**Kick-off: posable dinosaur figure with sound and light**

Our retail customers want a robot-style baby Tyrannosaurus for ages 3 and up, sold as a pocket-money gift. The child poses it by hand. Shutting its mouth starts a roar of up to 5 seconds and lights the eyes, and the mouth then opens again by itself. We plan 120,000 a year.

**Targets**
- 12 cm tall in its display pose. Posed, it must fit a window box 135 mm high, 95 mm deep and 65 mm wide inside.
- 80 to 150 g. Shoppers judge this kind of toy by its heft.
- The head nods through at least 50° and turns or tilts 10° each way. The legs stride 35° each way. Arms, feet and tail can be posed too.
- It stands unaided with the head raised or lowered, and keeps its pose when held up by one leg.
- One small finger shuts the mouth: 1 N at most at the chin.
- 500 roars from one set of common shop-bought cells, and still lively after a year on the shelf.
- It survives a 25 N pull or push at the snout, chin, tail tip or toes.
- It meets EN 71-1 and EN IEC 62115. No small piece comes off under a 50 N pull. The cells can't be reached without a tool, and opening their compartment leaves no loose hardware.
- Factory cost 2.50 US dollars, with cells and without the box.

**Means**

We are a mid-sized toy maker. Between our own works and regular suppliers we can get sheet-metal and wire work, turned parts, rubber and plastics moulding, blow moulding, light-metal and zinc casting, sewn goods, woodwork, printing and painting, electronics assembly and catalogue hardware.

Please come back with a layout, the pieces and their processes, and a verdict on every line above.

# The design

## What the brief loads

Three cases size the figure:

- **A hand's 25 N.** At the snout this acts about 55 mm from the root of any neck stem. At the toes it acts up to 52 mm from the hip.
- **Its own weight.** I plan for 110 g, with about 52 g in the head and jaw.
- **The child's finger.** It works the chin, 46 mm from the jaw hinge.

## Heft without a toppling head

| Build | Estimated mass | Verdict |
|---|---|---|
| Plastic legs and feet | 36 g of zinc becomes about 6 g, so 80 g in all | on the lower limit, and top-heavy |
| Zinc throughout | about 15 g of plastic in torso, tail and arms becomes 95 g, so 190 g | too heavy |
| Zinc legs, feet, jaw and head cap; mostly ABS elsewhere | 110 g | chosen |

Zinc legs and feet put 36 g low down. The head shells stay in pale ABS so that lamps can shine through the eyes, whose walls are thinned to 1.2 mm.

The head is still heavy. Lowering it 65° about a 30 mm radius moves its centre about 27 mm forward. With half the mass in it, the whole centre moves about 13 mm. The feet are therefore 40 mm long from heel to claw tip.

## Cells, voice and wires

A white lamp needs about 3 V and the polarity diode takes its share, so two 1.5 V cells are too few. Three give 4.5 V. Playing takes 70 mA, so a 5 s roar uses 70 × 5 / 3600 = 0.097 mAh.

| Cell | Result |
|---|---|
| LR41, about 45 mAh | 460 roars at best: fails |
| AAA | 44.5 mm long, against a trunk 38 mm long |
| LR44, 150 mAh | 1,540 roars nominal: chosen |

The sound chip sleeps at 2 µA. A year on the shelf costs 17.5 mAh, so there is no power switch.

The cells sit in the belly. The board, jaw switch, lamps and a 20 mm speaker sit in the head. With the board in the torso, at least three wires would cross the neck and the roar would come from the belly. This way two supply wires cross, through the bore of the neck stud. A sleeve 3 mm across bears on the stud's end and takes their pull off the board.

## A neck that nods, tilts and carries wires

A plain hinge would only nod. I use a 12.8 mm ball, held between the torso halves, with a soft ring pad on each side. A slot in the torso lets the stem swing 65° forward and 1° back from the display pose, with 12° of sway. Lugs on the ball limit twist to 15°, so the wires can't be wound up.

The stem is a cone, 7.3 mm across where it leaves the ball, with a bore of about 2.6 mm there. Its section modulus is about 37.6 mm³. 25 N × 55 mm gives 37 MPa, against about 65 MPa for acetal.

The cost target settles the tail joint: it uses the same stud and pads, which saves two tools. At the tail the same pull acts 39 mm from the stem's root and gives 26 MPa.

## Joints that keep a pose

Plastic pegs with a tight fit would be cheapest, but a 0.05 mm mould error could use up the whole fit. A rubber O-ring squeezed 0.44 mm loses only 11% of its squeeze to the same error. Hips, ankles and shoulders therefore use dry O-rings. The hip and shoulder screws seat on the ends of spigots, so a turning limb doesn't loosen them.

| Joint | Torque needed | Friction expected, to be measured |
|---|---|---|
| Neck | 0.51 N × 30 mm = 15 N mm | 30 N mm or more |
| Hip, held by one leg | about 33 N mm, estimated | 31 N × 0.3 × 4.5 mm = about 42 N mm |
| Ankles, head lowered | about 17 N mm for both | 24 N mm each |
| Tail | 2 g at 15 mm = 0.3 N mm | 10 N mm or more |
| Shoulder | 1 g at 15 mm = 0.15 N mm | 5 N mm or more |

A key on the torso meets ribs inside the thigh and stops the hip at 45° each way. There are no knee or elbow pivots. The brief doesn't ask for them, and each would add pieces and assembly time.

The hip peg is moulded with the torso and is 7.5 mm across at its root. 25 N × 52 mm on 41 mm³ gives 32 MPa. ABS takes about 40 MPa, which would leave only 20% in hand, and a snapped peg would leave a child with a jagged stub and a loose O-ring. A 9 mm peg would bring the stress down to 18 MPa, but it would need a larger O-ring and stop, and a bulkier thigh to clear them. The torso halves are therefore PC/ABS, which takes about 55 MPa. That leaves about 42% in hand in the plain section, much as in the neck stem. The notch at either root isn't in these sums, nor is the 1.5 mm torso wall that carries the peg. Both must be calculated before release, and the peg's corner, sharp as drawn, needs a radius that clears the O-ring. The blend costs more than ABS, but a figure needs only about 9 g of it.

## One finger on the chin

The jaw turns on a 1.5 mm steel pin. A torsion spring of 0.6 mm wire, with 4.3 turns at 4.4 mm mean diameter, has a rate of about 0.33 N mm per degree. It is wound 30° at assembly and 24° more by shutting, so it reaches 18 N mm. Adding 4 N mm for the jaw's weight and 2.5 for the switch, the finger needs 24.5 / 46 = 0.53 N.

A lug behind the tongue presses the switch 1 mm at full closure. The switch makes after 0.4 mm, about 5° before the teeth meet. Twelve cheek teeth then land on the palate together, so a squeeze goes into the teeth and not the switch.

## Pieces and how they are made

At 120,000 a year, tools for moulding and casting are soon paid back, and machining or printing each piece would cost too much. Feet, claws and studs are the same piece wherever they are used, again for cost.

| Pieces | Material, process | What the process asks |
|---|---|---|
| Head cap, jaw, legs, feet | zinc, die cast, painted | walls about 1 mm, drafted, cored screw holes |
| Head and tail halves | ABS, moulded | mid-plane split, walls about 1.4 to 1.9 mm |
| Torso halves | PC/ABS, moulded | the same split and walls; pellets dried first |
| Palate, lower teeth, arms, cell holder, door | ABS, moulded | teeth along the draw, arms cored from inside |
| Claws and pivot caps | black ABS, moulded | no paint |
| Ball studs | acetal, moulded | parted on the axis, bore by a slide |
| Friction pads | TPE, moulded | a dished ring |
| Cell contacts | stainless strip 0.2 mm, stamped, nickel plated | flat blank, one sprung tongue |
| Jaw spring | stainless spring wire, coiled | two straight legs |
| Sound board | FR4, etched and soldered | notched to slide on ribs |

Bought parts are the cells, speaker, switch, lamps, jaw pin, O-rings, washers, wire, wire sleeve, brass insert and 18 screws.

## A cell door that keeps its screw

The door hooks 1.15 mm down behind a ledge and closes with one M2 screw into the brass insert. A nylon washer on the screw's neck keeps it in the door.

## Closing it up, and opening it again

1. Build the jaw, board, palate, tail, legs and torso halves as groups.
2. Lay the cell holder, neck stud and tail in the left torso half, then screw on the right.
3. Sleeve the wires, solder them to the board and close the head shells.
4. Screw head cap and palate together round the shells. The speaker leads are 45 mm long, so they can be soldered with the palate lying beside the head.
5. Push in the jaw, which winds its spring, and press in the pin.
6. Fit legs, caps, cells and door.

Only the cells are meant to be changed. The caps are bonded, so hips and jaw can't be repaired.

## Verdicts

| Target | Verdict |
|---|---|
| 12 cm; box 135 × 95 × 65 mm | met: 120 high, about 80 deep, 56 wide |
| 80 to 150 g | 110 g estimated; to be weighed |
| Nod 50°, turn or tilt 10° | met: 66°, and 12° or more; the arms must be lowered first |
| Stride 35° | met: 45° |
| Arms, feet and tail can be posed | met: the feet and tail swing 20° each way, the arms through 130° in the display pose |
| Stands, keeps its pose | to be tested; the hip's friction is about 27% above the need when new, but rubber relaxes, so it may need a thicker ring |
| Chin 1 N; mouth reopens | met: 0.53 N; the spring still gives 10 N mm when open |
| 500 roars | to be tested, as 70 mA is a heavy load for button cells; if they sag, lamps and speaker must draw less |
| A year on the shelf | not shown: sleep takes only 12% of the charge, but year-old cells must be tried at 70 mA |
| 25 N at the ends | to be tested; the chin's 25 × 46 = 1,150 N mm on the jaw's ABS hinge arms and open stop has still to be worked out |
| 50 N on small pieces | to be tested; the smallest cap has 18 mm² of bond, so 2.8 MPa |
| EN 71-1, EN IEC 62115 | to be tested; the door needs a tool and keeps its screw |
| 2.50 dollars | not costed, so open until pieces, cells and assembly are priced; served by shared studs, feet and claws, and by having no motor |

The weak spots are the ABS walls of about 1.2 mm round the neck's cross bar, which I expect to give before the stem does. They need their own sum at 25 N, and more thickness if they fall short. The heavy head is the price of a metal cap and jaw.

design.py (build123d, millimetres) builds the pieces and their assembly, and ends with product, the parts list, where each made piece names the folder of its shop programs. Part 1 of 2:

FILE: design.py
"""Hand-posed robot-style baby Tyrannosaurus, 12 cm: die-cast zinc and ABS. Shutting the mouth starts a roar and lights the eyes."""

import math
from bisect import bisect
from functools import cache
from itertools import accumulate

from build123d import *


# ---------------------------------------------------------------- axes (x, z); the figure faces -x, its left side is -y
JAW_PIN, NECK, TAIL_ROOT = (5, 75.5), (-1.5, 63), (13, 30)
SHOULDER, HIP, ANKLE = (-7.5, 56.8), (0.3, 38), (3.7, 15)
TRACK = 18.5  # mid-plane to the middle of a foot
HEAD_UP, JAW_UP, TAIL_DOWN, STEM_UP = 70, 42, 20, 30  # degrees from level, as posed
BITE, NECK_PITCH, NECK_SWAY, NECK_ROLL, TAIL_SWING = 24, (-65, 1), 12, 15, 20  # ranges
SHOULDER_SWING, HIP_SWING, ANKLE_SWING = (-105, 25), 45, 20  # ranges

# ---------------------------------------------------------------- skins: rows of (x, bottom, top, half width, fullness, lift of the widest line)
SKULL = ((-44.9, -3, -1.8, 0.6, 2.4, 0), (-44.8, -17, 13, 6.5, 2.5, -0.1), (-41.5, -21.5, 17.2, 11.5, 2.7, -0.15), (-35, -25, 21, 14, 2.6, -0.15),
         (-28, -24, 21.7, 15.2, 2.5, -0.15), (-21, -18, 21.6, 15.7, 2.8, -0.15), (-12, -9, 24.8, 16.4, 3, -0.1), (-3, -5.2, 27.3, 16.7, 3, -0.05),
         (5, -4.7, 27.6, 15.8, 2.8, 0), (12, -3, 23.6, 12.5, 2.4, -0.05), (16.1, 2, 13, 6, 2.2, 0), (16.3, 6.5, 7.7, 0.6, 2, 0))
BROW = ((-27.5, 12.6, 13.6, 0.5, 2, 0), (-27, 9, 17.5, 2.2, 2.2, 0), (-22, 9.5, 22.3, 4.2, 2.4, 0), (-13, 12, 25.8, 5.4, 2.6, 0), (-3, 13, 28.4, 5.7, 2.8, 0),
        (5, 12.5, 28.2, 5.2, 2.8, 0), (11, 11, 23.5, 3.6, 2.4, 0), (13.3, 11.5, 18.5, 2, 2.2, 0), (13.5, 14, 15, 0.5, 2, 0))
EYE = ((-13.6, -0.5, 0.5, 0.4, 2, 0), (-13.5, -4.6, 4.6, 3.4, 2.2, 0), (-6, -8.2, 8.2, 5.6, 2.3, 0), (5, -8.2, 8.2, 5.6, 2.3, 0), (12.4, -4.6, 4.6, 2.8, 2.2, 0),
       (12.5, -0.5, 0.5, 0.4, 2, 0))
CHIN = ((-46.5, -0.1, 1.1, 0.6, 2.4, 0), (-46.2, -6.5, 7.5, 6.5, 2.4, 0), (-41.5, -11, 12, 11.8, 2.6, 0), (-35, -12.8, 13.8, 14.4, 2.8, 0),
        (-27, -13.2, 14.2, 15.7, 2.9, 0), (-17, -12.3, 13.3, 16, 2.9, 0), (-8, -11.3, 12.3, 15.7, 2.9, 0), (0, -10, 11, 15, 2.9, 0))
TRUNK = ((-36.2, 8.6, 9.8, 0.6, 2.2, 0), (-36.3, 0, 19.5, 5.5, 2.3, 0), (-33.6, -6.5, 23.8, 10, 2.5, 0), (-27, -11.3, 26, 12.6, 2.7, 0),
         (-20, -12.8, 26.8, 13.2, 2.7, 0), (-15, -12.9, 24.3, 13.1, 2.6, 0), (-11, -12.5, 18.6, 12.7, 2.5, 0), (-6, -11.9, 15.6, 12, 2.3, 0),
         (-2, -11, 11.6, 11, 2.1, 0), (2, -9.5, 8.9, 9.6, 2, 0))
TAIL_ROWS = ((-2, -9.2, 9.4, 9.3, 2, 0), (1, -8.8, 8.6, 8.7, 2, 0), (5, -8.2, 7.7, 7.7, 2, 0), (10, -5.8, 7.4, 6.3, 2, 0), (16, -1.4, 8.8, 4.9, 2, 0),
             (22, 3.4, 11.5, 3.7, 2, 0), (27, 7.6, 15.2, 2.9, 2, 0), (30.9, 12.6, 17.8, 2, 2, 0), (31.1, 15.1, 15.9, 0.4, 2, 0))
TAIL_ROOM = ((-2, -7.8, 8, 7.9, 2, 0), (1, -7.4, 7.2, 7.3, 2, 0), (5, -6.8, 6.4, 6.3, 2, 0), (10, -4.2, 6.1, 4.9, 2, 0), (16, 0.3, 7.4, 3.5, 2, 0),
             (21, 4.2, 9.4, 2.5, 2, 0), (24.8, 7.6, 11.6, 1.6, 2, 0), (25, 9.3, 10.1, 0.4, 2, 0))
THIGH = ((-9.8, 0.4, 1.8, 0.8, 2.5, 0), (-9.4, -3.7, 5.3, 10.5, 3, 0), (-5.6, -7, 7.9, 12.7, 3.8, 0), (2, -9.2, 8.7, 12.9, 4.2, 0),
         (11, -8.9, 7.6, 12.6, 4.2, 0), (18, -7, 4, 12, 3.6, 0), (21, -5.2, 0.3, 9.5, 3, 0), (21.4, -3.2, -2, 0.8, 2.5, 0))
HEEL = ((-12, -13.5, 9.5, 5.8, 3, 0), (-8, -15, 11, 6.6, 3, 0), (-3, -16.3, 12.3, 6.4, 3, 0), (3.7, -16.8, 12.8, 5.6, 2.8, 0),
        (7.2, -12.5, 8.5, 3.8, 2.4, 0), (7.5, -2.6, -1.4, 0.6, 2.2, 0))

# ---------------------------------------------------------------- walls, fits and standard parts
WALL, HEAD_WALL, ZINC, RIB, DRAFT, PLAY, SEAM = 1.5, 1.8, 1, 1.3, 1, 0.2, 0.1
SCREW_D, PILOT, CLEAR, WELL, BOSS, SCREW_FLOOR = 2, 1.55, 2.2, 4.2, 4.2, 1.3  # 2 mm thread-forming screws
ZINC_PILOT, ZINC_DRAFT = 1.9, 0.6  # cored for thread-rolling M2 screws: 0.95 d at the mouth, 0.9 d at 5 deep
HIP_WASHER, ARM_WASHER = (2.2, 5, 0.3), (2.7, 6, 0.5)  # ISO 7089 M2 and M2.5: bore, outside, height
HIP_ORING, ANKLE_ORING, ARM_ORING, SPIGOT_D = (7.5, 1.5), (3, 1.5), (4, 1), 4  # friction rings of NBR 70, fitted dry: bore and cord
LEG_SQUEEZE, ARM_SQUEEZE = 0.44, 0.2  # taken off the cords: 31 N and 40 N mm at least at a hip, 19 N and 24 N mm at an ankle
CELL_D, CELL_H, CELLS = 11.6, 5.4, 3  # IEC LR44
JAW_CAP, HIP_CAP, ARM_CAP, WRIST_CAP = (5.2, 2.4), (6.4, 4.3), (4, 2.2), (2.6, 1.8)  # across; bore of the skirt, or the wrist cap's shank
CAP_L, CAP_T, GLUE, LEAD_IN = 2.6, 1, 0.06, 0.3

# ---------------------------------------------------------------- ball joints of neck and tail
BALL_R, STEM_D, STEM_FLARE, STEM_BLEND, STUD_BORE = 6.4, 5.6, 9, 0.6, 2.4  # the stem is a cone: STEM_D at the ball's centre, 7.3 where it leaves the ball
TEE_HALF, TEE_Z, FLATS_Z = (3.7, 7), (10.4, 14.2), 8.6  # the stud's head, a cross bar that plugs into both shells
WIRE_SLEEVE = (1.4, 3, 3)  # bore, outside, long, as shrunk on the supply wires: it bears on the neck stud and takes their pull off the board
TWIST_LUG = (6.95, 33.5, 4)  # radius, half angle, thickness: it runs between the cups, so that the wires can't be wound up
DOME_R, DOME_WALL, SOCKET_R, ROOT_R = 9, 1.9, 9.25, 8.6
CUP_R, PAD_D, PAD_BORE, PAD_T, NECK_SQUEEZE, TAIL_SQUEEZE = 5.3, 5.4, 3, 1.5, 0.35, 0.2  # the pads fill 84% and 75% of their pockets

# ---------------------------------------------------------------- head, about the jaw pin: x to the nape, z to the crown
LIP_R, LIP_AT, LIP_T = 77, (-22, 75.3), 1.8
CAP_EDGE = ((-33, -3.5), (-29.4, -0.9), (-27.7, 1.8), (-27.1, 6.6), (-26.3, 11.6), (-24.2, 15.6), (-19, 18.5), (-11, 20.9), (-3.4, 22), (3.5, 21.6),
            (8.5, 19.9), (13, 17.6), (19, 14))
CAP_PROUD, BROW_Y, BROW_VENTS = 0.5, 10.4, ((-16.6, 0.5, 21), (-4.7, 0.5, 24.2), (-2, 0.8, 24.5), (1, 0.8, 24.5))  # vents: x, width, foot
BROW_CORING = ((-21, -4), (-21, -12.4), (-12, -13.2), (3, -13), (10, -10.6), (10, -4))
NOSTRIL_AT, NOSTRIL_R, NOSTRIL_BLEND, NOSTRIL_WAY = (-37.9, 6.5, 16), 4.2, 1.5, (-0.72, 0.44, 0.54)
EYE_AT, EYE_Y, EYE_TILT = (-7.3, 12.2), 12, 12
BARREL_R, BARREL_Y, BARREL_ROOM = 6.7, 18.6, 12.3
PIN_D, PIN_L, PIN_KNURL = 1.5, 35, (1.64, 4.5)  # knurl: across, long
HEAD_SCREWS, CAP_POSTS = ((-21, 12), (10, 12)), ((-39.3, 1.7), (-14.9, 0))
PALATE_PLAN = ((-45.6, 0), (-44.9, 4.8), (-42.7, 9), (-38.6, 12.4), (-33, 14.6), (-26, 15.7), (-18, 16), (-11, 15.8), (-5, 15.5))
PALATE_END = -11.8
UPPER_TEETH = ((-43.2, 2, 2.0), (-42.1, 5.8, 2.7), (-39.9, 9.2, 3.5), (-36.6, 11.5, 2.3), (-32.8, 12.7, 2.1), (-28.9, 13.3, 2.0), (-25, 13.6, 1.9),
               (-21.1, 13.6, 1.8), (-17.2, 13.6, 1.7), (-13.4, 13.6, 1.5))  # x, y, length
SPEAKER_X, SPEAKER_Z, SPEAKER_D, SPEAKER_H, MAGNET_D, MAGNET_H = -27.1, 1.9, 20, 2.6, 11, 1.4
BOARD_X, BOARD_HALF, BOARD_Z, BOARD_T, BOARD_RIBS, BOARD_NOTCH = (-11.5, 6), 8.5, 10, 1, (-9, 3.3), (1.8, 1.2)
SUPPLY_PADS, SPEAKER_PADS, WIRE_HOLE = ((4.6, 1.2), (4.6, -1.2)), ((-10.1, 4.6), (-10.1, -4.6)), 0.8
LAMP_X, SWITCH_X, SWITCH_W, SWITCH_H, PLUNGER_D, PLUNGER_H, PLUNGER_TRAVEL, SWITCH_TRAVEL = -4, -6.2, 6, 3.4, 3, 2, 1.6, 1
WIRE_D, COIL_R, COILS, COIL_PITCH, SPRING_Y, SPRING_LEG, SPRING_LEAN, SPRING_FOOT = 0.6, 2.2, 5, 0.7, -9.1, 9, 75, -7.2
SPRING_PEG, ARBOR_D, ARBOR_END = (2.6, 5, 4.5), 3.6, 5.2  # peg: across, how far along the leg, where it ends

# ---------------------------------------------------------------- lower jaw, about the jaw pin
RIM_R, RIM_AT, JAW_END, KEEL = 68, (-25.5, 63.5), -4, ((-39, -5.5, 4), (-39, 5.5, 4), (-30, 9.6, 20), (-16, 9, 5), (-16, -9, 5), (-30, -9.6, 20))
MOUTH_FLOOR, FLOOR_T, GUM_TOP, TONGUE_TOP, CHIN_TOP = -4.8, 1.3, -3.2, -3.3, -1.7
FRONT_TEETH = ((-40.3, 1.7, -0.6), (-39.2, 4.9, -0.6), (-36.9, 7.5, -0.7), (-33.9, 9.2, -0.7))  # x, y, tip
CHEEK_TEETH, TOOTH_TIP = ((-30.5, 10.1), (-27, 10.4), (-23.5, 10.5), (-20, 10.5), (-16.5, 10.5), (-13, 10.5)), 0.95  # all meet the palate together
FLOOR_RIBS = ((-27, -4.6, 9.4, 11), (-27, -8.6, 5.4, 6.8))  # x from and to, y from and to
HINGE_Y, EYE_HUB, HINGE_LEAN, FLOOR_END = (9.6, 12), 2.6, 52, -4.1
HEEL_SCOOP = (0.5, 11)  # x and radius
JAW_SCREWS, JAW_SCREW_Z = (-31, -20), -10.3

# ---------------------------------------------------------------- torso, in the figure's own frame
THROAT_AT, THROAT_R = (-6.6, 62.6), (5.9, 8)
SHOULDER_FACE, SHOULDER_R = 13.3, 4.7
SHOULDER_SEAT, PEG_D, PEG_BLEND = 11, 6.6, 0.5
HIP_FACE, HIP_PEG, HIP_END, HIP_PEG_D, HIP_PAD_R, HIP_BOSS_R = 13.7, 18.2, 20, 7.4, 5.7, 5.1
KEY_R, KEY_HALF, KEY_TOP = (5.6, 7), 50, 18.7  # the hip's stop, on the thigh's long axis
BODY_SCREWS, WEB_REACH = ((2.5, 51.5), (-3.5, 26.5)), 9  # a web ties the lower boss to the tail's anchor
TAB_WINDOW = (0.5, 2.4)  # in the end wall of the tail's anchor: top, from the stud's axis, and half width
BACK_PLATES = (((3.6, 55.6), (5, 53.4), (11, 53.8), (9, 57.2)), ((4.8, 51.6), (6.4, 48.6), (15, 48.6), (12.5, 52.4)), ((7, 47), (9, 43.6), (17.5, 43.4), (16, 47.2)))
PANEL_LINES = (((-9.5, 51), (-9.2, 42), (-8.4, 37)), ((-9.4, 48.4), (-2.2, 49.7), (-0.3, 46.4)), ((-9.3, 44.6), (-0.9, 46.4)),
               ((-15, 41.2), (-12.6, 39.6), (-10.2, 35)), ((-1.4, 50.8), (4, 52.4)))
BACK_VENTS = (((6.2, 56.1), (9.5, 57.1)), ((7.9, 51.6), (12, 52.7)), ((10.1, 47), (14.5, 47.9)))
GROOVE, VENT = (0.5, 0.3), (0.9, 0.45, 3)  # wide, deep; a vent ends so far from the seam
CELL_AT, HOLDER_WALL, HOLDER_TAB = (-10.4, 42.4), 1.3, (1.3, 9, 9)  # tab: thick, long, reach
DOOR_Z, DOOR_HALF, DOOR_CORNER, DOOR_SCREW = (28, 60.2), 7.3, 5, (-13.8, 56.4)
LEDGE_X, HOOK_HALF, HOOK_T, HOOK_DROP, HOOK_BACK = -9.6, 3.5, 1.9, 1.15, ((-7.6, 29.6), (-14.5, 31.45), (-16.3, 31.45))
DOOR_NECK, RETAINER, RETAINER_ROOM = (1.5, 3), (1.6, 4, 0.5), 0.6  # a retaining washer on its neck keeps the screw in the door, as EN IEC 62115 asks
INSERT, INSERT_BOSS = (3, 4), 5.8  # brass, M2
RAIL_X, RAIL_Y, RAIL_GAP, RAIL_T = -3.8, 4.9, 0.25, 0.65  # the rails that the contacts slide under
SIGN_Z, SIGN_L, SIGN_W, SIGN_DEEP = 5.4, 3.6, 1, 0.3  # plus and minus in the cell bay
STRIP_T, TONGUE_ROOT, TONGUE_L, TONGUE_W, TONGUE_BEND, TONGUE_R, TAB_W, TAB_END, TAB_HOLE_X, TAB_HOLE = 0.2, -3.6, 7, 3, 9, 1, 2.8, 8.9, 7.95, 0.8
PLATE_HALF, BARB, BARBS_X = 5.85, 0.35, (-3, -1.3)  # the barbs bite 0.15 into the holder
CONTACT_HALF = ((-5.2, 4.8, 0.6), (-4.2, PLATE_HALF, 0.6),
                *(corner for x in BARBS_X for corner in ((x, PLATE_HALF, 0.1), (x + 0.1, PLATE_HALF + BARB, 0.1), (x + 1.2, PLATE_HALF, 0.3))),
                (0.8, PLATE_HALF, 0.6), (3, 4.9, 0.6), (5, 2.9, 0.6), (5.6, TAB_W / 2, 0.3), (TAB_END, TAB_W / 2, 0.6))
CONTACT = (*((x, -y, r) for x, y, r in CONTACT_HALF), *CONTACT_HALF[::-1])

# ---------------------------------------------------------------- tail, about its ball
TAIL_RINGS, TAIL_BAND = ((12.2, -8), (18.6, -14)), (4.8, 7, 0.4)  # rings: x and lean; band: from, to, proud
TAIL_SCREW, TAIL_PIN = (10.6, 1.1), (19.5, 6)

# ---------------------------------------------------------------- arm, about the shoulder
ARM_Y, HUB_Y, HUB_R, ELBOW, WRIST, KNUCKLE = (13.5, 17.5), 18.2, 4.7, (-10.8, 2.9), (-12.9, 15.2), (-11.7, 15.6)
FINGERS = (((-13, 17.4), (-19.6, 19.2), 15.4), ((-13, 16.7), (-20.3, 17.6), 16.6), ((-13, 15.8), (-19, 16.1), 17.3))  # root, tip, outer face
ARM_POCKETS = ((*ELBOW, 2.4, 1), (-6.9, 1.9, 2.4, 2.1), (-11.1, 7, 2.6, 2.1), (-11.4, 10.4, 2.4, 2.1), (-11.6, 13.4, 2, 1))  # x, z, across, deep
ARM_RIB, ARM_CAP_PROUD = ((-3.5, 1.3), 1.2, (-7.2, 2.3), 0.9), 0.5

# ---------------------------------------------------------------- leg, about the hip; foot, about the sole under the ankle
LEG_Y, THIGH_MID, THIGH_LEAN, HIP_RING, KNEE, KNEE_R, FORK_R = (13.9, 23), 11, 117, (3.9, 23.2), (-4.2, -15.2), 4.1, 3.3
DISH_AT, DISH_LONG, DISH_R, DISH_Y = 3.4, 26, 14, 22.3
THIGH_FACET, FACET_WAY = (6.6, -22.1, 1), (0.68, -0.72, -0.12)
THIGH_NOTCHES = ((95, 5.7, 7.5, 1.5), (126, 5.4, 7.2, 1.5), (157, 5.3, 7, 1.5), (-119, 7.2, 16.5, 0.5))  # angle, from, to, width
SHANK_PANEL, CALF = ((-4.6, -16.6, 0.6), (2.6, -20.2, 0.3), (3.6, -19.6, 0.3), (-1.8, -13.4, 0.6)), ((-0.6, -15), (4.8, -17.3, 1), (5.5, -22), (1, -19))
ANKLE_RING, RELIEF, HIP_CAP_PROUD = 5.2, 0.35, 0.3
FORK_W, LUG_R, LUG_EAR, ANKLE_SCREW = 3.3, 4, 2.9, (1.7, 8)
ANKLE_SHANK, ANKLE_PILOT, RING_POCKET, FORK_LEAD = (2, 4.5), 1.62, 6.4, (3, 0.45)  # the screw's plain shank; the fork's lead-in: from this radius, deep
FOREFOOT = ((-18.1, 9.2, 8.6), (-4.5, 6.8, 9))  # x, half width, height
MID_TOE, INSTEP_RIB = ((-23, 3.3, 10.4), (-16, 3.3, 12.1), (-3, 3.3, 12.4)), ((-8.3, 3.6, 12.65), (-6.9, 3.6, 12.65))
SIDE_WINDOW, MID_WINDOW, ARCH = ((-14.3, 14), (-14, 9), (-13, 5.3), (-7.2, 5.6), (-5.5, 8), (-5.3, 14)), (-17.8, -11, 9.2), (-8, 2.4, 2.3)
CLAW_L, CLAW_TIP, CLAW_SPLAY, SIDE_CLAW_Y = 9.3, 1.25, 13, 5.65
SOLE_SCREW, CLAW_CORING = (-8.2, 2), ((-16.4, -6.1), (-8.9, -4.9), (-8.9, -3.3), (-11.6, -2))

SIDE = Plane.XZ  # sketches of the left side: its normal points outward


# ================================================================ frames and worked-out sizes
def polar(r, angle, about=(0, 0)):
    return about[0] + r * math.cos(math.radians(angle)), about[1] + r * math.sin(math.radians(angle))


def swung(point, angle):
    return polar(math.hypot(*point), math.degrees(math.atan2(point[1], point[0])) + angle)


def place(xz, pitch=0, y=0):
    return Pos(xz[0], y, xz[1]) * Rot(0, pitch, 0)


def facing(xz, out, side=-1):
    """A frame on the cross axis through xz, so far from the mid-plane, its z pointing outward."""
    return Pos(xz[0], side * out, xz[1]) * Rot(-90 * side, 0, 0)


def lip(x):
    return LIP_AT[1] - math.sqrt(LIP_R ** 2 - (x - LIP_AT[0]) ** 2)


HEAD, JAW, TAIL = place(JAW_PIN, HEAD_UP), place(JAW_PIN, JAW_UP), place(TAIL_ROOT, TAIL_DOWN)
NECK_STUD, TAIL_STUD = place(NECK, 90 - STEM_UP), TAIL * Rot(0, -90, 0)
STUD_IN_HEAD = HEAD.inverse() * NECK_STUD
GAPE = HEAD_UP - JAW_UP
SHUT = GAPE - BITE  # what is left between the frames of head and jaw when the teeth meet
ANKLE_IN_LEG = (ANKLE[0] - HIP[0], ANKLE[1] - HIP[1])
SHANK_UP = math.degrees(math.atan2(KNEE[1] - ANKLE_IN_LEG[1], KNEE[0] - ANKLE_IN_LEG[0]))
SPRING_TIP = swung((SPRING_FOOT, MOUTH_FLOOR + WIRE_D / 2), GAPE - SPRING_LEAN)
SPRING_ARM = math.sqrt(math.hypot(*SPRING_TIP) ** 2 - COIL_R ** 2)
SPRING_WRAP = 360 * COILS - math.degrees(math.atan2(SPRING_TIP[1], SPRING_TIP[0]) + math.atan2(SPRING_ARM, COIL_R))
SPRING_RISE = COIL_PITCH * SPRING_WRAP / 360
TONGUE_RISE = (TONGUE_R + STRIP_T) * (1 - math.cos(math.radians(TONGUE_BEND))) + TONGUE_L * math.sin(math.radians(TONGUE_BEND))
BAY_HALF = CELLS * CELL_H / 2 + TONGUE_RISE + STRIP_T
BAY_R = CELL_D / 2 + PLAY
SHOULDER_FLOOR = SHOULDER_SEAT - SCREW_FLOOR
SHOULDER_END, HIP_SEAT = SHOULDER_FLOOR - ARM_ORING[1] + ARM_SQUEEZE, HIP_END - 0.05  # the screws seat on the spigots' ends, so no limb turns them
HIP_BOSS = HIP_FACE + HIP_ORING[1] - LEG_SQUEEZE
FORK_SLOT = (TRACK - FORK_W / 2, TRACK + FORK_W / 2)
LUG_Y = (PLAY - FORK_W / 2, FORK_W / 2)  # the ring in its -y face presses the lug against the other cheek
RING_FLOOR = ANKLE_ORING[1] - LEG_SQUEEZE - FORK_W / 2 - 0.02
JAW_CAP_SEAT, HIP_CAP_SEAT = BARREL_Y + 0.3 - CAP_L, HIP_RING[1] + HIP_CAP_PROUD - CAP_L
ANKLE_SEAT = FORK_SLOT[1] + SCREW_FLOOR


# ================================================================ shapes
def row_at(rows, t):
    """The row at t (0 to 1) on the cubic spline that the rows steer."""
    last = len(rows) - 3
    knots, t = [0, 0, 0, *range(last + 1), last, last, last], t * last
    span = min(max(int(t), 0), last - 1)
    near = list(rows[span:span + 4])
    for level in (1, 2, 3):
        for j in range(3, level - 1, -1):
            share = (t - knots[span + j]) / (knots[span + j + 4 - level] - knots[span + j])
            near[j] = [a + (b - a) * share for a, b in zip(near[j - 1], near[j])]
    return near[3]


def skin_point(rows, t, angle):
    x, low, high, half, full, lift = row_at(rows, t)
    c, s = math.cos(angle), math.sin(angle)
    k = (abs(c) ** full + abs(s) ** full) ** (-1 / full)
    return Vector(x, half * c * k, (low + high) / 2 + (high - low) / 2 * (s * k + lift * (1 - (s * k) ** 2)))


@cache
def skin(rows, wall=0.0, seam=0, count=24, around=20):
    """A smooth body lofted along X; with wall, the body that lies so far inside it."""
    fine = [row_at(rows, k / 200) for k in range(201)]
    run = [0, *accumulate(math.hypot(b[0] - a[0], max(abs(q - p) for p, q in zip(a[1:4], b[1:4]))) for a, b in zip(fine, fine[1:]))]
    sections = []
    for i in range(count):
        s = run[-1] * i / (count - 1)
        k = min(bisect(run, s) - 1, 199)
        t, ring = (k + (s - run[k]) / (run[k + 1] - run[k])) / 200, []
        for j in range(around):
            a = math.radians(seam + 360 * j / around)
            across, along = skin_point(rows, t, a + 0.02) - skin_point(rows, t, a - 0.02), skin_point(rows, t + 0.002, a) - skin_point(rows, t - 0.002, a)
            ring.append(skin_point(rows, t, a) - across.cross(along).normalized() * wall)
        if i in (0, count - 1):
            x = sum(p.X for p in ring) / around
            ring = [Vector(x, p.Y, p.Z) for p in ring]
        way = ((ring[1] - ring[-1]) * 8 - (ring[2] - ring[-2])) / 12
        sections.append(Wire([Edge.make_spline([*ring, ring[0]], [way, way], parameters=list(range(around + 1)), scale=False)]))
    return Solid.make_loft(sections)


def outline(points):
    """A flat face through corners (x, y) or (x, y, radius)."""
    face = Face(Wire.make_polygon([p[:2] for p in points]))
    for p in points:
        if len(p) > 2:
            face = face.fillet_2d(p[2], [face.vertices().sort_by_distance((*p[:2], 0))[0]])
    return face


def prism(points, start, end, draft=0, on=Plane.XY):
    """An outline at height start, drawn to end and narrowing by the draft."""
    block = Solid.extrude(Pos(0, 0, start) * (points if isinstance(points, Face) else outline(points)), (0, 0, end - start))
    if draft:
        sides = [face for face in block.faces() if abs(face.normal_at().Z) < 0.5]
        block = block.draft(sides, Plane((0, 0, start), z_dir=(0, 0, end - start)), draft)
    return on.location * block


def oblong(x0, x1, y0, y1, *radius):
    return (x0, y0, *radius), (x1, y0, *radius), (x1, y1, *radius), (x0, y1, *radius)


def spun(points):
    """A profile (r, z) turned about Z."""
    return Solid.revolve(SIDE.location * outline(points), 360, Axis.Z)


def rod(at, d, start, end, draft=0, on=Plane.XY):
    """A pin or hole, d across at start and narrowing by the draft toward end."""
    base = Plane((*at, start), x_dir=(0.6, 0.8, 0), z_dir=(0, 0, end - start))
    length = abs(end - start)
    return on.location * (Solid.make_cone(d / 2, d / 2 - length * math.tan(math.radians(draft)), length, base) if draft else Solid.make_cylinder(d / 2, length, base))


def ball(radius):
    return Solid.make_sphere(radius, Plane((0, 0, 0), x_dir=(0, 1, -0.3), z_dir=(0, 0.3, 1)))


def spheroid(long, radius):
    """Drawn out along X, with its seam toward +Y."""
    arc = Edge.make_ellipse(long, radius, start_angle=0, end_angle=180)
    return Solid.revolve(Face(Wire([arc, Edge.make_line((-long, 0, 0), (long, 0, 0))])), 360, Axis.X)


def sector(radius, first, last, about=(0, 0)):
    ends = [polar(radius, a, about) for a in (first, (first + last) / 2, last)]
    return Face(Wire([Edge.make_line(about, ends[0]), Edge.make_three_point_arc(*ends), Edge.make_line(ends[2], about)]))


def link(a, ra, b, rb):
    """The outline round two circles."""
    way = math.degrees(math.atan2(b[1] - a[1], b[0] - a[0]))
    side = math.degrees(math.acos((ra - rb) / math.dist(a, b)))
    a1, a2, b1, b2 = polar(ra, way + side, a), polar(ra, way - side, a), polar(rb, way + side, b), polar(rb, way - side, b)
    return Face(Wire([Edge.make_line(b1, a1), Edge.make_three_point_arc(a1, polar(ra, way + 180, a), a2), Edge.make_line(a2, b2),
                      Edge.make_three_point_arc(b2, polar(rb, way, b), b1)]))


def limb(face, start, end, edge, draft=2):
    """A drafted slab on the left side, its outer edge rounded."""
    slab = prism(face, start, end, draft)
    return SIDE.location * slab.fillet(edge, slab.faces().sort_by(Axis.Z)[-1].edges())


def stroke(points, width):
    """The outline of a line of that width."""
    ways = [(Vector(b) - Vector(a)).normalized() for a, b in zip(points, points[1:])]
    aside = [Vector(-(a + b).Y, (a + b).X) * (width / 2 / (1 + a.dot(b))) for a, b in zip(ways[:1] + ways, ways + ways[-1:])]
    return [tuple(Vector(p) + s * way)[:2] for way in (1, -1) for p, s in list(zip(points, aside))[::way]]


def tooth(d, length, root=0.6):
    """A round-tipped cone standing on z = 0, with its root below."""
    reach = math.hypot(d / 2, length - TOOTH_TIP)
    slope = math.degrees(math.atan2(TOOTH_TIP - length, d / 2) + math.acos(TOOTH_TIP / reach))
    centre = (0, length - TOOTH_TIP)
    flank = polar(TOOTH_TIP, slope, centre)
    side = Wire([*Wire.make_polygon([(0, length), (0, -root), (d / 2 + 0.02 * root, -root), (d / 2, 0), flank], close=False).edges(),
                 Edge.make_three_point_arc(flank, polar(TOOTH_TIP, (slope + 90) / 2, centre), (0, length))])
    return Solid.revolve(SIDE.location * Face(side), 360, Axis.Z)


def both(shape):
    return [shape, shape.mirror(Plane.XZ)]


def left_of(y=0):
    return prism(oblong(-90, 90, -90, 130), -y, 60, on=SIDE)


# ================================================================ features that several pieces share
def screw_bosses(spots, right):
    """Left halves have a pilot boss with a spigot; right halves a well that takes the spigot and the screw's head."""
    return [rod(at, WELL + 2.2, 0, 22, -0.6, SIDE) if right else rod(at, BOSS, -0.8, 22, -0.6, SIDE) for at in spots]


def screw_wells(spots):
    return [rod(at, WELL, 0.8 + SCREW_FLOOR, 25, -0.6, SIDE) for at in spots]


def screw_holes(spots, right, inside):
    """The pilot holes are cored down to the shell's inside."""
    if right:
        return [*screw_wells(spots), *(rod(at, CLEAR, 0, 3, on=SIDE) for at in spots), *(rod(at, BOSS + PLAY, -1, 0.8, on=SIDE) for at in spots)]
    return [rod(at, PILOT + 0.05, -1, 18, 0.6, SIDE) & inside for at in spots]


def mouth(at, d, face, inward):
    """The lead-in chamfer of a hole on a cross axis; inward is 1 where the hole runs away from the mid-plane."""
    return rod(at, d + 2 * LEAD_IN + 0.2, face - 0.1 * inward, face + (LEAD_IN + 0.1) * inward, 45, SIDE)


def stem_angle(radius):
    """Half the angle that the stem takes up, so far from the ball's centre."""
    return math.degrees(math.asin(STEM_D / 2 / radius)) + STEM_FLARE


def stem_r(z):
    return STEM_D / 2 / math.cos(math.radians(STEM_FLARE)) + z * math.tan(math.radians(STEM_FLARE))


def cup(swing):
    """The seat that a shell closes on the ball, as deep as the stem's swing and its blend allow."""
    rim = CUP_R * math.tan(math.radians(stem_angle(BALL_R) + swing + 2))
    return SIDE.location * spun(((0, 0), (CUP_R, rim), (CUP_R + 0.2, 14), (0, 14)))


def cup_hollow(squeeze):
    return [ball(BALL_R + 0.05), rod((0, 0), PAD_D + PLAY, 0, 12, on=SIDE) & ball(BALL_R + PAD_T - squeeze)]


def tee(play=0.0):
    """The left half of a stud's cross bar."""
    half, reach = TEE_HALF
    return prism(oblong(-half - play, half + play, TEE_Z[0] - play, TEE_Z[1] + play, 0.3), 0, reach + play, 0.55, SIDE)


def anchor():
    """The box that takes a stud's cross bar, in the stud's frame."""
    half, (low, high) = TEE_HALF[0], TEE_Z
    outside = prism(oblong(-half - 1.25, half + 1.25, low - 2, high + WALL), 22, 0, 0.55, SIDE)
    return outside - prism(oblong(0.4 - half, half - 0.4, low + 0.35, high - 0.35, 0.3), -1, 23, 0.55, SIDE)


def anchor_notch():
    """Room for the cross bar, for the stem below it and for the stub of its gate above it."""
    half, (low, high) = TEE_HALF[0], TEE_Z
    stem = prism(oblong(-half - 0.1, half + 0.1, FLATS_Z - 1, low + 0.5), -1, stem_r(low) + STEM_BLEND, 0.55, SIDE)
    cone = rod((0, 0), 2 * stem_r(FLATS_Z) + 0.5, FLATS_Z - 1, FLATS_Z + 0.5)
    return [tee(0.03), stem + cone, prism(oblong(-half, half, high - 0.5, high + PLAY), -1, 2.4, 0.55, SIDE)]


# ================================================================ head
def under_cap(lift=0.0):
    """All on the left that lies below and behind the cap's edge; lift moves that edge in under the cap."""
    edge = [(x - 0.8 * lift, z + lift) for x, z in CAP_EDGE]
    rest = Wire.make_polygon([edge[-1], (40, 13), (40, -40), (edge[0][0], -40), edge[0]], close=False)
    return Solid.extrude(SIDE.location * Face(Wire([Edge.make_spline(edge), *rest.edges()])), (0.45, -33, -0.75))


def above_lip(lower=0.0):
    return rod(LIP_AT, 2 * (LIP_R + lower), -40, 40, on=SIDE)


def barrel(wall=0.0):
    """The round boss of the jaw hinge."""
    r, top = BARREL_R - wall, BARREL_Y - wall
    return SIDE.location * Rot(0, 0, 60) * spun(((0, -1), (r + 0.3, -1), (r, top - 2.2, 2.6 - wall), (JAW_CAP[0] / 2 + 0.5, top), (0, top)))


def eye(wall=0.0):
    return place(EYE_AT, -EYE_TILT, -EYE_Y) * skin(EYE, wall, 0, 16, 16)


def throat():
    """The opening for the jaw's hinge arms, whose rear face is the jaw's open stop."""
    lean = GAPE - HINGE_LEAN
    heel = polar(EYE_HUB + 0.11, lean)
    return prism((polar(14, lean - 90, heel), polar(1, lean + 90, heel), (-3, 3.5), (-10, 3.5), (-14, -3), (-14, -14)), -1, BARREL_ROOM, 0.5, SIDE)


def neck_gap():
    """The shells stay open over the neck's dome, where its socket would leave a feather edge."""
    return prism(((-2, -8), (-2, -4.4), (4.6, -2.3), (12.5, -1.1), (12.5, -8)), -1, 5.3, 0.6, SIDE)


def crown_gap():
    """The shells stay open under the crown of the cap."""
    return place((-26, 16.5), -16) * prism(((1, -4), (-7.4, -4), (-16, 8), (1, 8)), -8, 33, on=Plane.YZ)


def gusset():
    """Ties the tall front boss to the cheek."""
    x, z = HEAD_SCREWS[0]
    fin = prism(oblong(x - 0.8, x + 0.8, z - 12, z + 12), 18, 1, 0.6, SIDE)
    return fin & prism(((-0.8, z - 1.5), (-9, z - 6.5), (-16, z - 11), (-16, z + 5.5), (-9, z + 5.5), (-0.8, z + 1.5)), x - 2, x + 2, on=Plane.YZ) & skin(SKULL, 1)


def head_shell(right):
    with BuildPart() as room:
        add([skin(SKULL, HEAD_WALL), barrel(WALL)])
        add(eye(1.2))  # the eye is thinned to let the light through
        add([STUD_IN_HEAD * anchor(), *(prism(oblong(x - 0.8, x + 0.8, BOARD_Z - 2, BOARD_Z + BOARD_T + 2), 22, 6, 0.6, SIDE) for x in BOARD_RIBS)], mode=Mode.SUBTRACT)
        if not right:
            across, along, end = SPRING_PEG  # the spring's leg meets it square as the jaw goes in, and is wound up by it
            add(rod(swung((COIL_R + (WIRE_D + across) / 2, along), SPRING_LEAN), across + 0.12, 16, end, 0.5, SIDE), mode=Mode.SUBTRACT)
    with BuildPart() as shell:
        add(skin(SKULL))
        add(under_cap(-SEAM), mode=Mode.INTERSECT)
        add(skin(SKULL, ZINC - CAP_PROUD + 0.15) & under_cap(2.6) & prism(oblong(CAP_EDGE[1][0] - 0.9, 30, -30, 40), -1, 30, 0.5, SIDE))  # the lip under the cap
        add(prism(oblong(-50, -3, -45, 3), -1, 30, on=SIDE) - above_lip(), mode=Mode.SUBTRACT)
        add([barrel(), eye()])
        add(room.part, mode=Mode.SUBTRACT)
        add([throat(), neck_gap(), crown_gap(), STUD_IN_HEAD * ball(SOCKET_R)], mode=Mode.SUBTRACT)
        add(left_of(), mode=Mode.INTERSECT)
        add([rod((0, 0), JAW_CAP[0] + 2, BARREL_ROOM, BARREL_Y - 1, -DRAFT, SIDE), *(boss & skin(SKULL, 0.4) for boss in screw_bosses(HEAD_SCREWS, right))])
        add(gusset())
        add(screw_holes(HEAD_SCREWS, right, skin(SKULL, HEAD_WALL)), mode=Mode.SUBTRACT)
        wire_way = rod((0, 0), WIRE_SLEEVE[1] + 2 * PLAY, TEE_Z[1] - 0.5, TEE_Z[1] + WALL + 0.1)
        add([STUD_IN_HEAD * notch for notch in (*anchor_notch(), wire_way)], mode=Mode.SUBTRACT)
        with BuildSketch(SIDE.offset(BOARD_HALF - BOARD_NOTCH[1] + 0.1)):  # slots for the board
            with Locations(*((x, BOARD_Z + BOARD_T / 2) for x in BOARD_RIBS)):
                Rectangle(2.2, BOARD_T + 0.1)
        extrude(amount=-2, mode=Mode.SUBTRACT)
        add([rod((0, 0), PIN_D + 0.04, BARREL_ROOM - 1, 20, on=SIDE), rod((0, 0), JAW_CAP[0] + GLUE, JAW_CAP_SEAT, 20, on=SIDE)], mode=Mode.SUBTRACT)
        add([mouth((0, 0), PIN_D, BARREL_ROOM, 1), mouth((0, 0), PIN_D, JAW_CAP_SEAT, -1), mouth((0, 0), JAW_CAP[0], BARREL_Y, -1)], mode=Mode.SUBTRACT)
    return shell.part


def make_head_left():
    return head_shell(right=False)


def make_head_right():
    with BuildPart() as shell:
        mirror(head_shell(right=True), about=Plane.XZ)
    return shell.part


def brow(wall=0.0):
    return Pos(0, -BROW_Y, 0) * skin(BROW, wall, -90, 18, 16)


def make_head_cap():
    x, y, z = NOSTRIL_AT
    with BuildPart() as nostril:
        with BuildSketch(SIDE):
            with BuildLine():
                RadiusArc(polar(NOSTRIL_R, 2), (0, NOSTRIL_R), -NOSTRIL_R)
                Polyline((0, NOSTRIL_R), (0, -7), (NOSTRIL_R + 0.25, -7), polar(NOSTRIL_R, 2))
            make_face()
        revolve(axis=Axis.Z)
    with BuildPart() as cap:
        add(skin(SKULL, -CAP_PROUD, -90))
        add(both(brow()))
        add(both(Pos(x, -y, z) * nostril.part))
        fillet(cap.edges(Select.NEW), NOSTRIL_BLEND)
        way = Vector(NOSTRIL_WAY[0], -NOSTRIL_WAY[1], NOSTRIL_WAY[2]).normalized()
        add(both(Pos(Vector(x, -y, z) + way * (NOSTRIL_R + 5.2)) * ball(6.3)), mode=Mode.SUBTRACT)
        for x, width, foot in BROW_VENTS:
            add(both(prism(oblong(x, x + width, -17, -9), foot, 32, -DRAFT) - brow(0.35) - skin(SKULL, -CAP_PROUD - 0.1, -90)), mode=Mode.SUBTRACT)
        add(skin(SKULL, ZINC - CAP_PROUD, -90), mode=Mode.SUBTRACT)
        add(both(prism(BROW_CORING, 10, 30, DRAFT) & brow(ZINC + 0.3)), mode=Mode.SUBTRACT)
        add(both(under_cap()), mode=Mode.SUBTRACT)
        add(above_lip(), mode=Mode.INTERSECT)
        for at, foot in CAP_POSTS:
            add(rod((at, 0), 3.8, foot - 0.4, 30, -0.9) & skin(SKULL, 0, -90))
            add(rod((at, 0), ZINC_PILOT, foot - 0.5, foot + 5.4, ZINC_DRAFT), mode=Mode.SUBTRACT)
    return cap.part


def make_palate():
    plan = [*((x, -y) for x, y in PALATE_PLAN[:0:-1]), *PALATE_PLAN]
    with BuildPart() as palate:
        with BuildSketch(Plane.XY.offset(-6)):
            with BuildLine():
                Spline(*plan)
                Line(plan[-1], plan[0])
            make_face()
        extrude(amount=10)
        add(above_lip(LIP_T), mode=Mode.INTERSECT)
        add(above_lip(), mode=Mode.SUBTRACT)
        fillet(palate.edges().filter_by(GeomType.BSPLINE).sort_by(SortBy.LENGTH)[-2:].sort_by(Axis.Z)[0], 0.7)
        add(prism(oblong(PALATE_END, 5, -BARREL_ROOM, BARREL_ROOM, 0.6), -6, 6), mode=Mode.SUBTRACT)
        add(prism(oblong(-BARREL_R - 0.5, 5, -20, 20), -6, 6), mode=Mode.SUBTRACT)
        for x, y, length in UPPER_TEETH:
            add([Pos(x, side * y, lip(x) - LIP_T + 0.45) * Rot(180, 0, 0) * tooth(3.7, length + 0.45) for side in (-1, 1)])
        # speaker seat, screw seats and sound holes
        seat = [rod((SPEAKER_X, 0), SPEAKER_D - 0.2, SPEAKER_Z, -3, -DRAFT) - rod((SPEAKER_X, 0), SPEAKER_D - 2.6, SPEAKER_Z, -3, DRAFT)]
        seat += [Pos(SPEAKER_X, 0, 0) * Rot(0, 0, a) * prism(oblong(SPEAKER_D / 2 - 0.6, SPEAKER_D / 2 + 1.4, -1.2, 1.2), -3, SPEAKER_Z + 2, 0.5) for a in (55, 125, 235, 305)]
        seat += [rod((x, 0), WELL + 1.9, top, -3.5, -DRAFT) for x, top in CAP_POSTS]
        add([piece & above_lip(LIP_T / 2) for piece in seat])
        add(rod((SPEAKER_X, 0), SPEAKER_D + PLAY, SPEAKER_Z, 8), mode=Mode.SUBTRACT)
        for x, top in CAP_POSTS:
            add([rod((x, 0), WELL, top - 1.5, -6, -DRAFT), rod((x, 0), CLEAR, -6, 6), rod((x, 0), 4, top - 0.4, 6)], mode=Mode.SUBTRACT)
        with BuildSketch(Plane.XY.offset(-6)):
            with Locations((SPEAKER_X, 0)):
                Circle(0.8)
                with PolarLocations(4.5, 6):
                    Circle(0.8)
        extrude(amount=6, mode=Mode.SUBTRACT)
    return palate.part


# ================================================================ lower jaw
def above_rim(lower=0.0):
    return rod(RIM_AT, 2 * (RIM_R + lower), -40, 40, on=SIDE)


def jaw_heel():
    """What the jaw's rear end gives way to: the hinge bosses, and the neck and chest as the head comes down."""
    return [prism(oblong(JAW_END, 30, -40, 40), 20, -15), rod((0, 0), 2 * BARREL_R + 1.1, -17, 17, on=SIDE), rod((HEEL_SCOOP[0], 0), 2 * HEEL_SCOOP[1], -14, 1, -2)]


def make_jaw():
    with BuildPart() as room:
        add(skin(CHIN, ZINC, 90))
        add([rod((x, 0), WELL + 2, JAW_SCREW_Z + ZINC, -15, -2) for x in JAW_SCREWS], mode=Mode.SUBTRACT)
    with BuildPart() as jaw:
        add(skin(CHIN, 0, 90))
        add(prism(KEEL, -6, -15, 3) & skin(CHIN, -0.4, 90))
        add([above_rim(), prism(oblong(-60, -30, -20, 20), CHIN_TOP, 20)], mode=Mode.SUBTRACT)
        add([room.part, *jaw_heel()], mode=Mode.SUBTRACT)
        for x in JAW_SCREWS:
            add([rod((x, 0), WELL, JAW_SCREW_Z, -15, -2), rod((x, 0), CLEAR, -15, -5)], mode=Mode.SUBTRACT)
    return jaw.part


def gum_line(out):
    """The horseshoe that the lower teeth stand on, reaching by out to either side of their line."""
    half = [*(spot[:2] for spot in FRONT_TEETH), *CHEEK_TEETH, (-9, CHEEK_TEETH[-1][1])]
    line = [*((x, -y) for x, y in half[::-1]), *half]
    rim = stroke(line, 2 * out)
    one, other = rim[:len(line)], rim[len(line):]
    return Wire([Edge.make_spline(one), Edge.make_line(one[-1], other[0]), Edge.make_spline(other), Edge.make_line(other[-1], one[0])])


def make_lower_teeth():
    under = MOUTH_FLOOR - FLOOR_T
    heel = polar(EYE_HUB, -HINGE_LEAN)
    reach = (heel[1] - under) / math.cos(math.radians(HINGE_LEAN))
    roof = swung(LIP_AT, -SHUT)
    biting = [(x, y, roof[1] - math.sqrt((LIP_R + LIP_T + TOOTH_TIP) ** 2 - (x - roof[0]) ** 2) + TOOTH_TIP) for x, y in CHEEK_TEETH]
    lug = swung((SWITCH_X, BOARD_Z - SWITCH_H - PLUNGER_H + SWITCH_TRAVEL - 1.4), -SHUT)
    with BuildPart() as arm:
        with BuildSketch(SIDE.offset(HINGE_Y[0] - 1)):
            Circle(EYE_HUB)
            Polygon(heel, polar(EYE_HUB, 95), (-8.2, 1.9), (-10, 0.4), (-10.4, under), polar(reach, -HINGE_LEAN - 90, heel), align=None)
        extrude(amount=5)
        add(prism(oblong(-12, 5, -HINGE_Y[1] - 0.06, -HINGE_Y[0] + 0.06), under, 4, 0.6), mode=Mode.INTERSECT)
    with BuildPart() as teeth:
        add(prism(oblong(-50, -BARREL_R + 0.6, -20, 20), under, MOUTH_FLOOR) & skin(CHIN, ZINC + 0.15, 90))
        add(prism(oblong(-9, FLOOR_END, -HINGE_Y[0] - 1, HINGE_Y[0] + 1), under, MOUTH_FLOOR))
        add(Solid.make_loft([Pos(0, 0, MOUTH_FLOOR - 0.3) * gum_line(1.35), Pos(0, 0, GUM_TOP) * gum_line(0.95)], ruled=True))
        for x, y, tip in (*FRONT_TEETH, *biting):
            add([Pos(x, side * y, GUM_TOP - 0.5) * tooth(3.15, tip - GUM_TOP + 0.5, 1.4) for side in (-1, 1)])
        add(Pos(-22.5, 0, TONGUE_TOP - 17) * Rot(-90, 0, 0) * spheroid(33, 17) & prism(oblong(-40, -8, -8.6, 8.6), MOUTH_FLOOR - 0.5, 0))
        add(both(arm.part))
        for rib in FLOOR_RIBS:
            add(both(prism(oblong(*rib), under + 0.3, -14, DRAFT) & skin(CHIN, ZINC + 0.3, 90)))
        # switch lug and screw bosses
        add(prism(link((lug[0], under + 1), 1.55, lug, 1.4), -3, 3, on=SIDE) & prism(oblong(-12, 0, -1, 1), under + 0.5, 9, 0.6))
        for x in JAW_SCREWS:
            add(rod((x, 0), BOSS, JAW_SCREW_Z + ZINC, under + 0.3, -DRAFT))
            add(rod((x, 0), PILOT, -12, MOUTH_FLOOR), mode=Mode.SUBTRACT)
        # the spring's arbor, and the rib that keeps its leg and so its coil on it
        add(rod((0, 0), ARBOR_D, ARBOR_END, HINGE_Y[0] + 0.5, on=SIDE))
        beside = SPRING_Y + SPRING_RISE + WIRE_D / 2 + PLAY
        add(prism(oblong(SPRING_FOOT - 1.5, FLOOR_END - 0.2, beside, beside + RIB), MOUTH_FLOOR - 0.5, MOUTH_FLOOR + 2, DRAFT))
        add([rod((0, 0), PIN_D + PLAY, -20, 20, on=SIDE), *both(mouth((0, 0), PIN_D + PLAY, HINGE_Y[1], -1))], mode=Mode.SUBTRACT)
    return teeth.part


def make_jaw_spring():
    """Wound clockwise about Z, so that shutting the jaw tightens it."""
    with BuildPart() as spring:
        with BuildLine():
            coil = Rot(180, 0, 0) * Edge.make_helix(COIL_PITCH, SPRING_RISE, COIL_R)
            add(coil)
            leg = Line((COIL_R, SPRING_LEG), coil @ 0)
            Line(coil @ 1, (*SPRING_TIP, -SPRING_RISE))
        with BuildSketch(Plane(leg @ 0, z_dir=leg % 0)):
            Circle(WIRE_D / 2)
        sweep()
    return spring.part


# ================================================================ torso
def trunk(wall=0.0):
    return TAIL * skin(TRUNK, wall)


def collar(wall=0.0):
    """The neck's dome and the throat in front of it."""
    return [place(NECK) * ball(DOME_R - wall), place(THROAT_AT) * Rot(0, 0, 90) * Rot(-100, 0, 0) * spheroid(THROAT_R[1] - wall, THROAT_R[0] - wall)]


def neck_slot():
    """The stem swings in it; its ends stop the head, and its sides lie along the stem's flank at full sway."""
    first, last = STEM_UP - NECK_PITCH[1] - STEM_FLARE, STEM_UP - NECK_PITCH[0] + STEM_FLARE
    half, wide = STEM_D / 2 + 0.04, DOME_R * math.sin(math.radians(stem_angle(DOME_R) + NECK_SWAY + 1))
    rear, front = polar(half, first - 90, NECK), polar(half, last + 90, NECK)
    corners = (rear, polar(12, first, rear), polar(15, (first + last) / 2, NECK), polar(12, last, front), front)
    corner = 3.3  # from here out the ends lean in, as the stem is round
    side = rod(NECK, 2 * math.sqrt(DOME_R ** 2 - wide ** 2), wide, wide - 1.5, 90 - STEM_FLARE - NECK_SWAY - 1, SIDE)
    return (prism(corners, corner, -1, -0.6, SIDE) + prism(corners, corner, wide, 30, SIDE)) - side - rod(NECK, 2 * CUP_R - 1.6, -2, 9, on=SIDE)


def doorway(gap=0.0):
    return prism(oblong(-DOOR_HALF + gap, DOOR_HALF - gap, DOOR_Z[0] + gap, DOOR_Z[1] - gap, DOOR_CORNER - gap), -25, -8.5, on=Plane.YZ)


def shoulder_socket():
    return rod(SHOULDER, PEG_D + PLAY, SHOULDER_SEAT, 20, on=SIDE) + mouth(SHOULDER, PEG_D + PLAY, SHOULDER_FACE, -1)


def tab_window():
    """Room in the tail's anchor for the lower contact's tab, its solder and its wire, in the stud's frame and open to the seam."""
    top, half = TAB_WINDOW
    return prism(oblong(-TEE_HALF[0], top, TEE_Z[1], TEE_Z[1] + WALL + PLAY), -1, half, 0.55, SIDE)


def hip_key():
    inner, outer = ([polar(r, k * KEY_HALF - THIGH_LEAN, HIP) for k in (-1, 0, 1)] for r in KEY_R)
    return Face(Wire([Edge.make_three_point_arc(*outer), Edge.make_line(outer[2], inner[2]), Edge.make_three_point_arc(*inner[::-1]), Edge.make_line(inner[0], outer[0])]))

def torso_half(right):
    thick, long, reach = HOLDER_TAB
    tab = oblong(CELL_AT[0] - thick / 2 - 0.08, CELL_AT[0] + thick / 2 + 0.08, CELL_AT[1] - long / 2 - 0.1, CELL_AT[1] + long / 2 + 0.1)
    with BuildPart() as room:
        add([trunk(WALL), *collar(DOME_WALL)])
        add([place(NECK) * cup(NECK_SWAY), TAIL_STUD * anchor()], mode=Mode.SUBTRACT)
        add(TAIL_STUD * prism(oblong(-WEB_REACH, -TEE_HALF[0], TEE_Z[1] - 0.4, TEE_Z[1] + WALL), 22, 0, 0.55, SIDE), mode=Mode.SUBTRACT)
        add(rod(SHOULDER, ARM_WASHER[1] + 2.8, SHOULDER_FLOOR, 15, -DRAFT, SIDE), mode=Mode.SUBTRACT)
        add(rod(SHOULDER, ARM_WASHER[1] + 0.6, SHOULDER_FLOOR, 1, -DRAFT, SIDE))
        add(prism(oblong(CELL_AT[0] - 2, CELL_AT[0] + 2, CELL_AT[1] - long / 2 - 1.4, CELL_AT[1] + long / 2 + 1.4), 15, BAY_R + HOLDER_WALL + 0.3, DRAFT, SIDE), mode=Mode.SUBTRACT)
        add(prism(oblong(LEDGE_X - 6, LEDGE_X, DOOR_Z[0] - 4, DOOR_Z[0] + 0.8), 7, -1, 0.55, SIDE), mode=Mode.SUBTRACT)  # the ledge that the door hooks behind
    with BuildPart() as half:
        add(trunk())
        add([prism(plate, -1, 15, DRAFT, SIDE) & trunk(-0.7) for plate in BACK_PLATES])
        add([prism(stroke(line, GROOVE[0]), 5, 15, on=SIDE) - trunk(GROOVE[1]) for line in PANEL_LINES], mode=Mode.SUBTRACT)
        add([prism(stroke(line, VENT[0]), VENT[2], 15, -DRAFT, SIDE) - trunk(VENT[1]) for line in BACK_VENTS], mode=Mode.SUBTRACT)
        add(collar())
        add(facing(SHOULDER, 0) * spun(((0, 5), (SHOULDER_R + 0.9, 5), (SHOULDER_R, SHOULDER_FACE, 0.6), (0, SHOULDER_FACE))))
        add([rod(HIP, 2 * HIP_PAD_R, HIP_FACE, 10, -5, SIDE), rod(HIP, HIP_PEG_D, HIP_PEG, HIP_FACE - 1, -0.6, SIDE), rod(HIP, SPIGOT_D, HIP_PEG, HIP_END, on=SIDE)])
        add(prism(hip_key(), KEY_TOP, 10, -0.6, SIDE))
        add(room.part, mode=Mode.SUBTRACT)
        add([TAIL * ball(SOCKET_R), TAIL * Rot(0, 90, 0) * spun(((0, 0.9), (20, -1.1), (20, 9), (0, 9)))], mode=Mode.SUBTRACT)
        add([neck_slot(), doorway()], mode=Mode.SUBTRACT)
        add(left_of(), mode=Mode.INTERSECT)
        add([boss & trunk(WALL / 2) for boss in screw_bosses(BODY_SCREWS, right)])
        add(screw_holes(BODY_SCREWS, right, trunk(WALL)), mode=Mode.SUBTRACT)
        add([*(place(NECK) * hollow for hollow in cup_hollow(NECK_SQUEEZE)), *(TAIL_STUD * notch for notch in (*anchor_notch(), tab_window()))], mode=Mode.SUBTRACT)
        add([shoulder_socket(), rod(SHOULDER, SPIGOT_D + PLAY, 8, 12, on=SIDE), rod(HIP, PILOT + 0.05, HIP_END, HIP_FACE - 1, 0.6, SIDE), prism(tab, 5, reach + 0.1, on=SIDE)], mode=Mode.SUBTRACT)
    return half.part


def make_torso_left():
    return torso_half(right=False)


def make_torso_right():
    with BuildPart() as half:
        mirror(torso_half(right=True), about=Plane.XZ)
    return half.part


def make_ball_stud():
    """The neck's carries the supply wires in its bore; its cross bar keeps it from turning."""
    root, (half, _), (low, _) = polar(BALL_R, 90 - stem_angle(BALL_R)), TEE_HALF, TEE_Z
    with BuildPart() as stud:
        with BuildSketch(Plane.YZ) as side:
            with BuildLine():
                ThreePointArc((0, -BALL_R), (BALL_R, 0), root)
                Polyline(root, (stem_r(low), low), (stem_r(low) + 1, low), (stem_r(low) + 1, low + 1), (0, low + 1), (0, -BALL_R))
            make_face()
            fillet([side.vertices().sort_by_distance((*corner, 0))[0] for corner in (root, (stem_r(low), low))], STEM_BLEND)
        revolve(axis=Axis.Z)
        flat = ((half - 0.05, FLATS_Z + 0.4), (half + 1, FLATS_Z - 0.5), (9, FLATS_Z - 0.5), (9, low + 2), (half - 0.05, low + 2))
        add([Rot(0, 0, turn) * prism(flat, -9, 9, on=SIDE) for turn in (0, 180)], mode=Mode.SUBTRACT)
        add(both(tee()))
        reach, half, thick = TWIST_LUG
        add([prism(sector(reach + 1, way - half, way + half), -thick / 2, thick / 2) & ball(reach) for way in (0, 180)])
        add(stud_bore(), mode=Mode.SUBTRACT)
    return stud.part


def stud_bore():
    return spun(((0, -25), (4.4, -25), (4, -5), (3, 0.6), (STUD_BORE / 2 + 0.1, 4.2), (STUD_BORE / 2 - 0.1, 15), (0, 15)))


def make_friction_pad():
    """A soft dished ring in a cup, drawn into the ball that it presses; it bulges into its bore."""
    back = BALL_R + PAD_T - NECK_SQUEEZE
    with BuildPart() as pad:
        with BuildSketch():
            Circle(PAD_D / 2)
            Circle(PAD_BORE / 2, mode=Mode.SUBTRACT)
        extrude(amount=2 * PAD_T)
        with Locations((0, 0, back)):
            Sphere(back, mode=Mode.INTERSECT)
            Sphere(back - PAD_T, mode=Mode.SUBTRACT)
    return pad.part


# ================================================================ cell bay
def trough(wall):
    """The cells' room, open toward -X; with a wall, the holder's outside, which is widest on the cells' axis."""
    r, half, flare = BAY_R + wall, BAY_HALF + wall, -0.6 if wall else 0.8
    side = (polar(r, flare - 90), (r, 0), polar(r, 90 - flare))
    mouth = Wire.make_polygon([side[2], polar(12, 180 - flare, side[2]), polar(12, 180 + flare, side[0]), side[0]], close=False)
    if wall:
        ends = prism(((-12, 0.13 - half), (0, -half), (12, 0.13 - half), (12, half - 0.13), (0, half), (-12, half - 0.13)), -9, 9, on=SIDE)
    else:
        ends = prism(((-12, -half - 0.2), (8, -half), (8, half), (-12, half + 0.2)), -9, 9, on=SIDE)
    return prism(Face(Wire([Edge.make_three_point_arc(*side), *mouth.edges()])), -15, 15) & ends


def insert_hole():
    boss, seat = (0, DOOR_SCREW[1] - CELL_AT[1]), DOOR_SCREW[0] + SCREW_FLOOR - CELL_AT[0]
    return rod(boss, RETAINER[1] + PLAY, seat - 1, seat + RETAINER_ROOM, on=Plane.YZ) + rod(boss, INSERT[0], seat, seat + 7, on=Plane.YZ)


def make_cell_holder():
    thick, long, reach = HOLDER_TAB
    boss = (0, DOOR_SCREW[1] - CELL_AT[1])
    seat = DOOR_SCREW[0] + SCREW_FLOOR - CELL_AT[0]
    under = BAY_HALF - RAIL_GAP
    with BuildPart() as room:
        add(trough(0))
        for turn in (0, 180):  # the rails also stop the cells before a tongue is bent flat
            rail = prism(((RAIL_X, under - RAIL_T + 0.08), (7, under - RAIL_T - 0.04), (7, under + 0.04), (RAIL_X, under - 0.08)), -9, 9, on=SIDE)
            add(both(Rot(turn, 0, 0) * rail & prism(((RAIL_X - 1, RAIL_Y + 0.12), (8, RAIL_Y - 0.03), (8, 8), (RAIL_X - 1, 8)), -15, 15)), mode=Mode.SUBTRACT)
    with BuildPart() as signs:
        with BuildSketch(Plane.YZ):
            with Locations((0, SIGN_Z), (0, -SIGN_Z)):
                Rectangle(SIGN_L, SIGN_W)
            with Locations((0, -SIGN_Z)):
                Rectangle(SIGN_W, SIGN_L)
            add(outline(((-2.2, -1.4), (2.2, -1.4), (2.2, 0.7), (1.4, 0.7), (1.4, 1.4), (-1.4, 1.4), (-1.4, 0.7), (-2.2, 0.7))))  # a cell, cap up
        extrude(amount=BAY_R + 1)
        Cylinder(BAY_R + SIGN_DEEP, 2 * BAY_HALF, rotation=(0, 0, 90), mode=Mode.INTERSECT)
    with BuildPart() as holder:
        add(trough(HOLDER_WALL))
        add(place(CELL_AT).inverse() * trunk(WALL + SEAM), mode=Mode.INTERSECT)
        with BuildSketch(Plane.YZ):
            Rectangle(2 * reach, long)
        extrude(amount=thick / 2, both=True)
        add(prism(link((0, BAY_HALF), BOSS / 2, boss, INSERT_BOSS / 2), seat, seat + RETAINER_ROOM + INSERT[1] + 0.6, 0.6, Plane.YZ))
        add([room.part, insert_hole()], mode=Mode.SUBTRACT)
        add(signs.part, mode=Mode.SUBTRACT)
        with BuildSketch(Plane.YZ.offset(4)):  # slots for the contacts' tabs
            with Locations((0, BAY_HALF - 0.55), (0, 0.55 - BAY_HALF)):
                Rectangle(TAB_W + 0.1, 1.1)
        extrude(amount=5, mode=Mode.SUBTRACT)
    return holder.part
